**Product**
A tabletop sculpture of angular, coloured panels set round an axis like the blades of a turbine wheel. The owner can change its pose by hand.

**Who needs it and why**
- A private collector has ordered it from a small art-metal workshop for a room where people walk round it.
- It should look different from each side, and different again in its second pose.

**Volume and cost**
- One piece a year, made to order.
- Premium: looks and finish come before cost, but hours still count.

**Goals and targets**
- Upright, it fits inside a circle of 550 mm and is no more than 330 mm high.
- Mass up to 15 kg, so that one person can move it.
- Two rests: upright, and leaning by at least 10°. It holds each by itself, without a stand, on a surface up to 2° out of level.
- Colours: glossy red and dark grey. They must not fade in daylight or scratch when dusted.
- A damaged panel can be exchanged with hand tools, leaving the others in place and their finish untouched.
- No sharp edges or corners where hands go.

**Loads**
- Lifted briskly by two hands on opposite sides, gripping the outer edge in its lower half: 100 N on each side.
- Turned on its plinth by a push of 50 N along the rim, at the same height.

**Environment and fit**
- Indoors, dry, wiped with a soft cloth.
- It stands loose on a flat plinth. Nothing else attaches to it.

**Limits of the maker**
- No dies or moulds can be paid for by a single piece.
- One or two people do all the work, so repeated work must be simple and alike.

**Design reasoning**

## What the two poses demand

The sculpture has no drive or wiring. It changes pose only as a whole, so the shape of its underside must do the work.

I let each blade end in a toe near the axis, with a straight sole rising outward from it. Upright, the wheel stands on all its toes. Leaning, it lies on the soles of two neighbouring blades, tilted by 16.2°.

The centre of mass is estimated at 157 mm above the toes, and the toes touch on a circle of about 33 mm radius.

- **Upright:** two toes form the tipping edge, 33 × cos 12° = 32 mm from the axis. It returns from atan(32/157), about 12°.
- **Leaning:** the centre of mass moves out by 157 × sin 16.2° = 44 mm. The tipping edge is then about 33 mm out, so 11 mm keeps it down.

These pull against each other. With toes at 50 mm radius the lean is lost, and so it is with soles at only 10°. The steeper sole and the small toe circle are the compromise.

## Loads on a wheel of blades

At 13.5 kg the piece weighs 132 N. Half as much again for a brisk lift makes 200 N, or 100 N on each of two blades. The hands hold the outer end of the blade's middle fold, 218 mm from the axis and 110 mm above the toes. The 50 N push acts there too, along the rim.

## Choosing the structure

| Choice | Taken | Alternative | Why the alternative loses |
|---|---|---|---|
| Panel | one sheet with three folds | four flats welded together | 0.49 m of seam a blade, 7.3 m in all, to weld and dress |
| Blade count | 15 | 18 | blades alone reach 14.1 kg; the whole passes 15 kg |
| Sheet | 2.5 mm | 3 mm | the same 14.1 kg of blades |
| Sheet | 2.5 mm | 2 mm | stress at the folds rises by (2.5/2)² = 1.56, past the sheet's limit |
| Support | two rings, 176 mm apart | one ring | see below |
| Joint to the rings | screws | one welded wheel | no blade can be exchanged |
| Colour | fired glass enamel | powder coat | softer, and scratches sooner |

On a single ring, a lift of 100 N at 168 mm from the foot gives 16.8 N m. Two screws 13.3 mm apart would feel about 1,260 N from it. Two rings turn that moment into a pair of forces of 16.8/0.176 = 95 N.

Twelve blades would also meet the mass. Fifteen is a choice by eye, for a fuller wheel.

## One sheet with three slotted folds

All fifteen blades have one shape and one cutting program. Nine are enamelled red and six dark grey, in two unbroken groups, so the colour changes as one walks round.

Each blade has four flat facets: wing, web, flank and keel. The folds turn 53°, 60° the other way, and 30°. The last angle is set so that the keel stands upright, which lets the lower joint stay flat.

Each fold is a row of slots 7 mm wide, with bridges 5 mm wide between them: six in the wing fold and five in each of the others. Only the bridges bend. At a yield of 280 MPa the wing fold needs 280 × 30 × 2.5²/4 = 13 N m, against 76 N m for unbroken sheet. A folding brake makes the bends, and the maker can still correct them by hand in a jig.

The bridges pay for this in strength. Under the 50 N push they see an estimated 125 MPa, against about 140 MPa for fired sheet. That is still to be tested.

## Joining blade to ring

A blade meets each ring through a small fork of 4 mm plate. Blade and fork are cross-lapped: the blade has a notch, the fork a slot 3 mm wide. There is 0.25 mm of play on each side of the sheet and 0.5 mm above and below the fork, closed by 2 mm TIG fillets before enamelling.

The web leans 31° from upright, so the upper fork's neck is twisted by 31° to bring its foot flat on the ring. The lower fork holds the upright keel and needs no twist.

Two M4 screws clamp each foot. At 2.8 N m a screw gives 2.8/(0.2 × 0.004) = 3.5 kN. Taking the low end, 3.2 kN, and a friction of 0.2, it holds 640 N against sliding. The worst screw under the 50 N push is estimated at 295 N. This counts on dry, roughened faces, so no enamel, oil or wax may get between foot and ring.

## Folding errors end at the lower foot

Three folds and a firing will not put every keel in exactly the same place. So the lower fork is welded on in the jig, and its holes are drilled only after firing, through a guide plate with the ring's hole pattern. Neighbouring lower forks stand 2 mm apart, which lets each stray by 1 mm. Every blade then fits every station in plan. A foot that firing lifts or tilts would still be pulled down to the ring and strain the bridges, so this must be measured on the first fired blade.

## Pieces, materials and processes

| Piece | Count | Material | Process | What it asks of the shape |
|---|---|---|---|---|
| Blade | 15 | steel DC01, 2.5 mm | laser, three folds, welded to its forks, enamelled | outer rims rounded by 0.5 mm, as enamel draws back from sharp edges |
| Upper fork | 15 | mild steel S235, 4 mm | laser, welded while flat, twisted cold, enamelled | a plain neck, 12 mm long, to twist |
| Lower fork | 15 | mild steel S235, 4 mm | laser, welded in the jig, enamelled, drilled | a flat foot |
| Upper and lower ring | 1 each | structural steel S355, 4 mm | laser, drilled, tapped, blackened | fifteen flats, thirty M4 holes |
| Screw ISO 4762 M4 × 8 | 60 | class 8.8 | bought | 4 mm through the foot, 4 mm in the ring |

Laser cutting needs no tooling, which suits a single piece.

## Assembly and exchange

1. Weld each blade to its flat upper fork, twist the fork, then weld on the lower fork in the jig.
2. Enamel blade and forks as one. Leave toes, soles and the clamped faces bare, as glass would chip there. Drill the lower foot.
3. Bring the first blade in 1 mm above the lower ring, set it down and screw it on.
4. Bring the upper ring in under its upper fork and drive two screws.
5. Add the other fourteen from outside in the same way.

The lower screws are driven straight down through the upper ring. The outermost sits 56.7 mm from the axis and the ring's opening starts at 62 mm, so a driver 10 mm across has 0.3 mm to spare as drawn. Play at the screws can use that up, so I take a long 3 mm hex key, which has over 3 mm. To exchange a blade, take out its four screws, lift it 1 mm and draw it outward.

## Check against the brief

- **Size upright:** met, 500 mm across and 298 mm high. Leaning, its top rises to about 340 mm.
- **Mass:** met by calculation, about 13.5 kg. The blades make 11.8 kg (15 × 0.040 m² × 2.5 mm × 7,850 kg/m³).
- **Lean of 10°:** met, 16.2°.
- **Holding on a 2° slope:** met. The worst case is leaning, with the slope sideways: the centre of mass is 9 mm inside a sole and 160 mm up, which gives about 3°.
- **Holding the lean while it is wiped:** missed. About 4 N at the top tips or rolls the wheel; see the first weak spot.
- **Lift and push:** to be tested. The bridges have the least margin, and their stress under the lift has still to be worked out. Upright, the push turns the wheel before it can tip it: even at a friction of 1, 132 × 33/218 = 20 N turns it, and tipping takes 132 × 32/110 = 38 N.
- **Colour:** to be tested. DC01 and S235 stand in the program for enamelling grades such as DC04EK and S240EK, and sample plates of these are fired first. They must also show that daylight and dusting leave both colours unharmed.
- **Exchange of a panel:** to be tested. Four screws free a blade, but its lower fork stands only 2 mm from the next, less their stray. If a trial exchange chips the neighbours' glass, the forks must be narrowed.
- **Edges:** to be tested. Outer rims are rounded by 0.5 mm; the slots' rims depend on tumbling.
- **Cost:** not costed. The hours have to be estimated before release.

Weak spots. The first two must be cured before release, and the third is a question for the collector:
- The leaning rest is light. About 4 N at the top tips the wheel upright, and it falls the rest of the way unless held. A like push sideways (132 × 0.009/0.34 = 3.5 N) rolls it on to the next sole, so it is best turned on its plinth while upright. A dusting hand can do either and be caught beneath, so before release the soles of all but every third blade must be cut back, which takes a second cutting program. The wheel then leans farther, on two soles 72° apart. The toes between these must be shortened too, as they would reach at least 33 × (cos 12° − cos 36°) × tan 16.2° = 1.6 mm below the floor. Upright, that leaves five toes and a return from atan(33 × cos 36°/157), about 10°. The second outline, the new lean and its hold on a 2° slope have still to be worked out, and a trial must show that the wheel stays put while it is dusted. The model still has full soles on all fifteen blades.
- A wing tip or toe bears only about 35 N sideways, by estimate. The piece must not be lifted by its wings or dragged on a toe. Someone may still grip a wing and drop the wheel, so the wing and keel folds need wider bridges, still to be worked out. It is also delivered with a card that shows where to hold it, at the outer ends of two opposite middle folds. The card also says to turn the wheel only while it is upright.
- The bare toes and soles need wax against rust. Whether he will renew it has still to be asked.

design.py (build123d, millimetres) builds the pieces and their assembly, and ends with product, the parts list, where each made piece names the folder of its shop programs. Its other words: bodies: what moves as one, the first standing still; joins: how the copies of a body hold; rocks: how it rocks; order: each copy with the way it comes from, and how far; show: about six seconds of the product at work; set: formed after fitting; yearly: how many are made in a year; spec: the ratings, loads, sizes and flows of such a product.

FILE: design.py
"""A sculpture of fifteen folded, enamelled steel blades, welded into forks that are screwed to two rings."""
import math

from build123d import *


# Wheel. Its axis is z, with z = 0 at the blades' toes; a station looks along +x.
BLADES = 15
PITCH = 360 / BLADES
RED_BLADES = 9
FIRST_STATION = 85  # bearing of the first station
TILT = 16.2  # the wheel lies on the soles of two neighbouring blades
LOW_SIDE = 204  # bearing of the gap between these two
APEX = -9.8  # where the floor then meets the axis
GRAMS = 13500

# Blade, in the flat. The origin is the root of the upper notch; x runs along the upper fork.
# Its four facets are, from the top down, the wing, the web, the flank and the keel.
SHEET = 2.5
BEND_RADIUS = 2.5
K_FACTOR = 0.38
WING_TOP, WING_END = (46, 62), (132, -90)  # fold between wing and web
WAIST_IN, WAIST_OUT = (-24, -40), (98, -147)  # fold between web and flank
KEEL_TOP, HEEL = (-47, -85), (23, -219)  # fold between flank and keel
CREST, WING_TIP = (68, 65), (163, -4)
SHOULDER, THROAT = (6, 36), (-8, 0)
KNEE, TOE = (-72, -183), (-123, -237)
WING_ANGLE, WAIST_ANGLE = 53, -60  # the third fold is what stands the keel upright
WING_BRIDGES, WAIST_BRIDGES, KEEL_BRIDGES = 6, 5, 5
SLOT_WIDTH = 7
BRIDGE = 5
CORNER_RADIUS, TOE_RADIUS, EDGE_RADIUS = 4, 6, 1
EDGE_BREAK = 0.5  # all rims are rounded, as enamel draws back from a sharp edge
LEAN = 31  # of the web from upright, and so the twist of the upper fork

# Forks and rings, all of one thickness.
PLATE = 4
FORK_RADIUS, TIP_RADIUS, BLEND_RADIUS = 1.5, 2.5, 2

# Each fork is cross-lapped with its blade and TIG welded to it; the 2 mm fillets close the play and lie under the enamel
NOTCH_PLAY = 0.5  # above and below a fork, so that plate up to 4.7 thick goes in
SLOT_PLAY = 0.25  # on each side of the sheet
FORK_SLOT = SHEET + 2 * SLOT_PLAY
FORK_LEAD = 0.5  # lead-in at the slot's mouth

UPPER_LEVEL = 237  # middle of the upper forks' thickness
UPPER_RING_IN, UPPER_RING_OUT = 62, 77  # from the axis to the flats
UPPER_HOLES = [((UPPER_RING_IN + UPPER_RING_OUT) / 2, y) for y in (-1, 14)]
FOOT_FROM, FOOT_TO = -6.5, 19.5
UPPER_ROOT = (99, 23)  # where the fork's slot and the blade's notch meet
UPPER_HEADING = 22.5
NECK_WIDTH = 13
TWIST_FROM, TWIST_TO, PRONG_END = -21, -9, 17  # along the fork, from the root

LOWER_LEVEL = 61  # middle of the lower forks' thickness
LOWER_RING_IN, LOWER_RING_OUT = 37, 64  # from the axis to the flats
LOWER_HOLES = [(43, -6), (56, -9)]  # a driver 10 across reaches both straight down through the upper ring
LOWER_FROM = -17.5  # bearing from a keel to the gap between two forks
FORK_GAP = 2
LOWER_END = 74  # from the axis to the prongs' tips
RING_GAP = 2  # the keel's notch keeps this far outside the ring
SWEEP_DROP, SWEEP_ANGLE, SWEEP_RADIUS = 4, 25, 10  # below the ring the notch opens in a wide curve, which eases a side load on the toe
HOVER = 1  # a blade goes in this far above the rings, and is then set down on them

# ISO 4762 M4 x 8, class 8.8, with its ISO 273 medium clearance hole and the mouth of its tapped hole.
# All sixty are tightened to 2.8 N m, with medium-strength thread lock in the tapped hole: 3.2 to 4.1 kN each, and 235 MPa at most under the head
# Feet and rings meet roughened, degreased and dry, without glass, oil or wax: at a friction of 0.2 each screw holds 640 N against sliding
SCREW_D, SCREW_PITCH, SCREW_LENGTH = 4, 0.7, 8
HEAD_D, HEAD_HEIGHT, KEY, KEY_DEPTH = 7, 4, 3, 2.2
CLEARANCE_D, MOUTH_D = 4.5, 4.4


class Fold:
    """A slotted fold from a to b in the flat. What lies to its left turns up by the angle."""

    def __init__(self, a, b, angle, bridges):
        self.a, self.b, self.angle = Vector(a), Vector(b), angle
        self.line = Plane(origin=self.a, x_dir=self.b - self.a, z_dir=(0, 0, 1)).location
        self.length = (self.b - self.a).length
        self.pitch = self.length / bridges
        self.bridges = [(i + 0.5) * self.pitch for i in range(bridges)]
        self.slots = [i * self.pitch for i in range(bridges + 1)]
        self.allowance = math.radians(abs(angle)) * (BEND_RADIUS + K_FACTOR * SHEET)
        self.move = self.bent(1) * self.across(1).inverse()  # carries the flap from the flat to its folded place

    def across(self, share):
        """The flat's frame at that share of the way through the bend."""
        return self.line * Pos(0, (share - 0.5) * self.allowance)

    def bent(self, share):
        """The same frame once the fold is made."""
        centre = SHEET + BEND_RADIUS if self.angle > 0 else -BEND_RADIUS
        return self.across(0) * Pos(0, 0, centre) * Rot(share * self.angle, 0, 0) * Pos(0, 0, -centre)


def carried(place, point):
    return (place * Pos(point)).position


# The upper fork sets the blade's place: the web's middle lies in its slot.
FORK_AXIS = Location(UPPER_ROOT, UPPER_HEADING)
UPPER_SEAT = Pos(0, 0, UPPER_LEVEL) * FORK_AXIS
BLADE_SEAT = UPPER_SEAT * Rot(90 - LEAN, 0, 0) * Pos(0, 0, -SHEET / 2)

WING_FOLD = Fold(WING_TOP, WING_END, WING_ANGLE, WING_BRIDGES)
WAIST_FOLD = Fold(WAIST_OUT, WAIST_IN, WAIST_ANGLE, WAIST_BRIDGES)
FLANK = Plane(BLADE_SEAT * WAIST_FOLD.move * Fold(HEEL, KEEL_TOP, 0, KEEL_BRIDGES).line)
KEEL_ANGLE = math.degrees(math.atan(FLANK.z_dir.Z / FLANK.y_dir.Z))
KEEL_FOLD = Fold(HEEL, KEEL_TOP, KEEL_ANGLE, KEEL_BRIDGES)
FOLDS = [WING_FOLD, WAIST_FOLD, KEEL_FOLD]

# The lower ring turns a flat to each keel, and the lower fork's slot lies in the keel's plane.
KEEL_SEAT = BLADE_SEAT * WAIST_FOLD.move * KEEL_FOLD.move
KEEL = Plane(KEEL_SEAT).offset(SHEET / 2)
LOWER_HEADING = math.degrees(math.atan2(KEEL.z_dir.X, -KEEL.z_dir.Y))
LOWER_SEAT = Location((0, 0, LOWER_LEVEL), (0, 0, LOWER_HEADING))
LOWER_ROOT = Pos(LOWER_RING_OUT + RING_GAP, -KEEL.origin.dot(KEEL.z_dir))
NOTCH_FRAME = KEEL_SEAT.inverse() * LOWER_SEAT * LOWER_ROOT * Rot(90, 0, 0)
LOWER_NOTCH = Location((NOTCH_FRAME.position.X, NOTCH_FRAME.position.Y), NOTCH_FRAME.orientation.Z)


def corners(sketch, points):
    """The corners of a sketch that lie at these points."""
    return [sketch.vertices().sort_by_distance(Vector(p))[0] for p in points]


def sharp_corners(sketch):
    """The corners of a sketch whose edges meet at an angle."""
    ends = [(edge @ end, edge % end) for edge in sketch.edges() for end in (0, 1)]
    found = []
    for corner in sketch.vertices():
        a, b = [tangent for at, tangent in ends if (at - Vector(corner)).length < 1e-4]
        if a.cross(b).length > 0.3:
            found.append(corner)
    return found


def rounded_plate(flat, thickness):
    """A cut flat as a solid on z = 0, with its rim rounded."""
    with BuildPart() as plate:
        extrude(flat, amount=thickness, dir=(0, 0, 1))
        fillet([edge for face in plate.faces().filter_by(Plane.XY) for edge in face.outer_wire().edges()], EDGE_BREAK)
    return plate.part


def blade_flat():
    """The blade as it is cut: its outline, a row of slots along each fold, and a notch for each fork."""
    with BuildSketch() as flat:
        Polygon(WING_TOP, SHOULDER, THROAT, WAIST_IN, KEEL_TOP, KNEE, TOE, HEEL, WAIST_OUT, WING_END, WING_TIP, CREST, align=None)
        fillet(corners(flat, [CREST, WING_TIP, SHOULDER, KNEE]), CORNER_RADIUS)
        fillet(corners(flat, [TOE]), TOE_RADIUS)
        for fold in FOLDS:
            with Locations([fold.line * Pos(x, 0) for x in fold.slots]):
                SlotOverall(fold.pitch - BRIDGE, SLOT_WIDTH, mode=Mode.SUBTRACT)
        # Each notch takes a fork; the lower one then sweeps round the ring and runs out toward the toe
        half, clear = PLATE / 2 + NOTCH_PLAY, -6 * PLATE
        sweep = -(1.5 * PLATE + SWEEP_DROP)
        with Locations((0, half)):
            Rectangle(-clear, 2 * half, align=Align.MAX, mode=Mode.SUBTRACT)
        with Locations(LOWER_NOTCH):
            Polygon((0, sweep), (0, half), (clear, half), (clear, sweep + clear * math.tan(math.radians(SWEEP_ANGLE))), align=None, mode=Mode.SUBTRACT)
        fillet(corners(flat, [(0, half), (0, -half), carried(LOWER_NOTCH, (0, half))]), NOTCH_PLAY)
        fillet(corners(flat, [carried(LOWER_NOTCH, (0, sweep))]), SWEEP_RADIUS)
        fillet(sharp_corners(flat), EDGE_RADIUS)
    return flat.sketch


def bridge(fold):
    """A bridge of this fold, at the fold's start. The round ends of the slots beside it give it a waist."""
    with BuildPart() as bent:
        for share in (0, 0.25, 0.5, 0.75, 1):
            width = BRIDGE + SLOT_WIDTH - math.sqrt(SLOT_WIDTH**2 - ((2 * share - 1) * fold.allowance) ** 2)
            with BuildSketch(fold.line.inverse() * fold.bent(share) * Pos(0, 0, SHEET / 2) * Rot(-90, 0, 0)):
                Rectangle(width, SHEET)
        loft()
    return bent.part


def make_blade():
    """Four flat facets, joined by the bridges that the slots leave."""
    with BuildPart() as facets:
        add(rounded_plate(blade_flat(), SHEET))
        for fold in FOLDS:
            with Locations(fold.line):
                Box(fold.length, fold.allowance, SHEET, align=(Align.MIN, Align.CENTER, Align.MIN), mode=Mode.SUBTRACT)
    wing, web, flank, keel = facets.solids().sort_by_distance(Vector(WING_TIP))
    with BuildPart() as blade:
        add([WING_FOLD.move * wing, web, WAIST_FOLD.move * flank, WAIST_FOLD.move * KEEL_FOLD.move * keel])
        for fold, place in ((WING_FOLD, Location()), (WAIST_FOLD, Location()), (KEEL_FOLD, WAIST_FOLD.move)):
            with Locations([place * fold.line * Pos(x, 0) for x in fold.bridges]):
                add(bridge(fold))
    return blade.part


def slit(end):
    """A fork's slot, along +x from its root to the prongs' end, with a lead-in at its mouth."""
    half = FORK_SLOT / 2
    side = [(0, half), (end - 2 * FORK_LEAD, half), (end + 2 * FORK_LEAD, half + 2 * FORK_LEAD)]
    with BuildSketch() as slot:
        Polygon(*side[::-1], *[(x, -y) for x, y in side], align=None)
        fillet(slot.vertices().group_by(Axis.X)[0], SLOT_PLAY)
    return slot.sketch


def upper_fork_flat():
    """The upper fork as it is cut, about the root of its slot: a foot with two holes, a neck and two prongs."""
    with BuildSketch() as flat:
        with Locations(FORK_AXIS.inverse() * Pos(UPPER_RING_IN, FOOT_FROM)):
            Rectangle(UPPER_RING_OUT - UPPER_RING_IN, FOOT_TO - FOOT_FROM, align=Align.MIN)
        fillet(flat.vertices().sort_by(Axis.X)[:-1], EDGE_RADIUS)
        with Locations((PRONG_END, 0)):
            Rectangle(PRONG_END - TWIST_FROM + NECK_WIDTH, NECK_WIDTH, align=(Align.MAX, Align.CENTER))
        fillet(flat.vertices().group_by(Axis.X)[-1], TIP_RADIUS)
        fillet(sharp_corners(flat), BLEND_RADIUS)
        add(slit(PRONG_END), mode=Mode.SUBTRACT)
        with Locations([carried(FORK_AXIS.inverse(), hole) for hole in UPPER_HOLES]):
            Circle(CLEARANCE_D / 2, mode=Mode.SUBTRACT)
    return flat.sketch


def make_upper_fork(steps=8):
    """A flat foot for two screws, and prongs that the twisted neck sets square to the leaning web."""
    plate = Pos(0, 0, -PLATE / 2) * rounded_plate(upper_fork_flat(), PLATE)
    foot, prongs = plate.split(Plane.YZ.offset(TWIST_FROM), Keep.BOTTOM), plate.split(Plane.YZ.offset(TWIST_TO), Keep.TOP)
    with BuildPart() as fork:
        add(foot)
        # The twist sets in and dies away gently.
        for share in (i / steps for i in range(steps + 1)):
            with BuildSketch(Plane.YZ.offset(TWIST_FROM + share * (TWIST_TO - TWIST_FROM))):
                RectangleRounded(NECK_WIDTH, PLATE, EDGE_BREAK, rotation=-LEAN * share**2 * (3 - 2 * share))
        loft()
        add(prongs, rotation=(-LEAN, 0, 0))
    return fork.part


def lower_fork_flat():
    """The lower fork as it is cut, about the root of its slot: a sector with two prongs."""
    def side(bearing, x, inward):
        angle = math.radians(bearing)
        return x, x * math.tan(angle) + inward * FORK_GAP / 2 / math.cos(angle)

    low = [side(LOWER_FROM, x, 1) for x in (LOWER_RING_IN, LOWER_RING_OUT)]
    high = [side(LOWER_FROM + PITCH, x, -1) for x in (LOWER_RING_OUT, LOWER_RING_IN)]
    root = LOWER_ROOT.position
    left, right = high[0][1], 2 * root.Y - high[0][1]
    crotch, tips = (LOWER_RING_OUT, right), [(LOWER_END, right), (LOWER_END, left)]
    with BuildSketch() as flat:
        Polygon(*low, crotch, *tips, *high, align=None)
        fillet(corners(flat, tips), TIP_RADIUS)
        fillet(corners(flat, [crotch]), BLEND_RADIUS)
        fillet(sharp_corners(flat), FORK_RADIUS)
        with Locations(LOWER_ROOT):
            add(slit(LOWER_END - root.X), mode=Mode.SUBTRACT)
    return LOWER_ROOT.inverse() * flat.sketch


def make_lower_fork():
    """A flat fork with two screw holes, one behind the other: the keel stands upright, so this one needs no twist."""
    with BuildPart() as fork:
        with Locations((0, 0, -PLATE / 2)):
            add(rounded_plate(lower_fork_flat(), PLATE))
        # Drilled in the jig after firing, where the foot has come to lie, so that the holes meet the ring's without force
        with Locations([carried(LOWER_ROOT.inverse(), hole) for hole in LOWER_HOLES]):
            Hole(CLEARANCE_D / 2)
    return fork.part


def ring_flat(inner, outer):
    """A band with one flat for each blade."""
    with BuildSketch() as flat:
        RegularPolygon(outer, BLADES, major_radius=False, rotation=PITCH / 2)
        RegularPolygon(inner, BLADES, major_radius=False, rotation=PITCH / 2, mode=Mode.SUBTRACT)
        fillet(flat.vertices(), CORNER_RADIUS)
    return flat.sketch


def ring(inner, outer, holes):
    with BuildPart() as band:
        extrude(ring_flat(inner, outer), amount=PLATE)
        fillet(band.edges().filter_by(Plane.XY), EDGE_BREAK)
        with PolarLocations(0, BLADES), Locations([(x, y, PLATE) for x, y in holes]):
            CounterSinkHole(SCREW_D / 2, MOUTH_D / 2, counter_sink_angle=90)  # tapped M4
    return band.part


def make_upper_ring():
    return ring(UPPER_RING_IN, UPPER_RING_OUT, UPPER_HOLES)


def make_lower_ring():
    return ring(LOWER_RING_IN, LOWER_RING_OUT, LOWER_HOLES)


def make_screw():
    with BuildPart() as screw:
        Cylinder(HEAD_D / 2, HEAD_HEIGHT, align=(Align.CENTER, Align.CENTER, Align.MIN))
        Cylinder(SCREW_D / 2, SCREW_LENGTH, align=(Align.CENTER, Align.CENTER, Align.MAX))
        rims = screw.edges().filter_by(GeomType.CIRCLE).sort_by(Axis.Z)
        chamfer([rims[0], rims[-1]], SCREW_D / 10)
        with BuildSketch(Plane.XY.offset(HEAD_HEIGHT)):
            RegularPolygon(KEY / 2, 6, major_radius=False)
        extrude(amount=-KEY_DEPTH, mode=Mode.SUBTRACT)
    return screw.part


def way(place, direction):
    return tuple(carried(place, direction) - place.position)


def round_the_ring(holes):
    return [carried(Rot(0, 0, i * PITCH), hole) for i in range(BLADES) for hole in holes]


def threads(holes):
    return [{"male": False, "d": SCREW_D, "pitch": SCREW_PITCH, "from": (p.X, p.Y, PLATE), "to": (p.X, p.Y, 0)} for p in round_the_ring(holes)]


def blade_name(n):
    return f"Red blade-{n}" if n <= RED_BLADES else f"Grey blade-{n - RED_BLADES}"


def blade_steps(n):
    """Both forks are pushed into their notches and welded; the enamelled blade then goes in over the rings and is set down."""
    at = STATIONS[n - 1]
    upper = {"put": [f"Upper fork-{n}"], "from": way(at * UPPER_SEAT, (-1, 0, 0)), "travel": 30}
    lower = {"put": [f"Lower fork-{n}"], "from": way(at * LOWER_SEAT, (-1, 0, 0)), "travel": 30}
    return [
        {"group": f"blade {n}", "steps": [{"put": [blade_name(n)]}, upper, lower]},
        {"put": [f"@blade {n}"], "path": [way(at, (0, 0, HOVER)), way(at * LOWER_SEAT, (260, 0, 0))]},
        {"put": [f"Screw-{2 * n - i}" for i in (1, 0)], "from": UP, "travel": 260},
    ]


def upper_screws(n):
    return {"put": [f"Screw-{2 * (BLADES + n) - i}" for i in (1, 0)], "from": UP, "travel": 80}


def hand(n, newtons, direction):
    """A hand's load on a blade, at the outer end of its waist."""
    return {"on": blade_name(n), "newtons": newtons, "way": direction, "at": tuple(carried(STATIONS[n - 1] * BLADE_SEAT, WAIST_OUT))}


# The wheel lies on its side, on the cone that the soles of its blades make; its centre of mass is then 11 outside the toes.
WHEEL = Rot(0, 0, LOW_SIDE) * Rot(0, TILT, 0) * Rot(0, 0, FIRST_STATION - LOW_SIDE) * Pos(0, 0, -APEX)
STATIONS = [WHEEL * Rot(0, 0, -i * PITCH) for i in range(BLADES)]
NUMBERS = range(1, BLADES + 1)
UP = way(WHEEL, (0, 0, 1))

# It tips about the centres of its two lowest toes.
TOE_EDGES = [(Vector(corner) - Vector(TOE)).normalized() for corner in (KNEE, HEEL)]
TOE_CENTRE = KEEL_SEAT * Pos(*TOE, SHEET / 2) * Pos((TOE_EDGES[0] + TOE_EDGES[1]) * TOE_RADIUS / TOE_EDGES[0].cross(TOE_EDGES[1]).length)
LOW_TOES = sorted(((at * TOE_CENTRE).position for at in STATIONS), key=lambda toe: toe.Z)[:2]

if __name__ == "__main__":
    blade, screw = make_blade(), make_screw()
    upper_fork, lower_fork = make_upper_fork(), make_lower_fork()
    assembly = Compound(children=[
        WHEEL * LOWER_SEAT * Pos(0, 0, -1.5 * PLATE) * make_lower_ring(),  # Lower ring-1
        WHEEL * Pos(0, 0, UPPER_LEVEL - 1.5 * PLATE) * make_upper_ring(),  # Upper ring-1
        *[at * BLADE_SEAT * blade for at in STATIONS[:RED_BLADES]],  # Red blade
        *[at * BLADE_SEAT * blade for at in STATIONS[RED_BLADES:]],  # Grey blade
        *[at * LOWER_SEAT * LOWER_ROOT * lower_fork for at in STATIONS],  # Lower fork
        *[at * UPPER_SEAT * upper_fork for at in STATIONS],  # Upper fork
        *[at * LOWER_SEAT * Pos(x, y, PLATE / 2) * screw for at in STATIONS for x, y in LOWER_HOLES],  # Screw
        *[at * Pos(x, y, UPPER_LEVEL + PLATE / 2) * screw for at in STATIONS for x, y in UPPER_HOLES],  # Screw
    ])

product = {
    "name": "A sculpture of folded, enamelled steel",
    "yearly": 1,
    "pieces": {
        "Red blade": {"folder": "blade", "material": "steel DC01", "finish": "#7a1a10 paint"},
        "Grey blade": {"folder": "blade", "material": "steel DC01", "finish": "#4a4c4f paint"},
        "Upper fork": {"folder": "upper_fork", "material": "mild steel S235", "finish": "#4a4c4f paint", "set": True},  # twisted once it is on its blade
        "Lower fork": {"folder": "lower_fork", "material": "mild steel S235", "finish": "#4a4c4f paint"},
        "Upper ring": {"folder": "upper_ring", "material": "structural steel S355", "finish": "blackened steel", "threads": threads(UPPER_HOLES)},
        "Lower ring": {"folder": "lower_ring", "material": "structural steel S355", "finish": "blackened steel", "threads": threads(LOWER_HOLES)},
        "Screw": {"bought": f"ISO4762 M{SCREW_D}x{SCREW_LENGTH}", "finish": "blackened steel"},
    },
    # One rigid body, without joints, drives or electrics: it moves only as a whole, in the hands.
    "bodies": {"wheel": []},
    "joins": [[blade_name(n), f"{fork}-{n}", "weld"] for n in NUMBERS for fork in ("Upper fork", "Lower fork")],  # TIG, before enamelling
    "order": [
        {"put": ["Lower ring-1"]},
        *blade_steps(1),
        {"put": ["Upper ring-1"], "path": [way(WHEEL, (0, 0, -HOVER)), way(WHEEL, (-180, 0, 0))]},
        upper_screws(1),
        *[step for n in NUMBERS[1:] for step in (*blade_steps(n), upper_screws(n))],
    ],
    "rocks": {"axis": way(Rot(0, 0, LOW_SIDE), (0, -1, 0)), "centre": tuple((LOW_TOES[0] + LOW_TOES[1]) / 2), "range": [0, TILT]},
    "show": [{"move": {"rock": angle}, "seconds": 1.5} for angle in (TILT, 0, TILT, 0)],
    "spec": {
        "size": [500, 500, None],
        "grams": GRAMS,
        "loads": [
            # Lifted briskly by a blade on either side, with half as much again as its weight.
            *[hand(n, 100, UP) for n in (6, 13)],
            # Turned by a push along the rim.
            hand(9, 50, way(STATIONS[8] * LOWER_SEAT, (0, 1, 0))),
        ],
    },
}
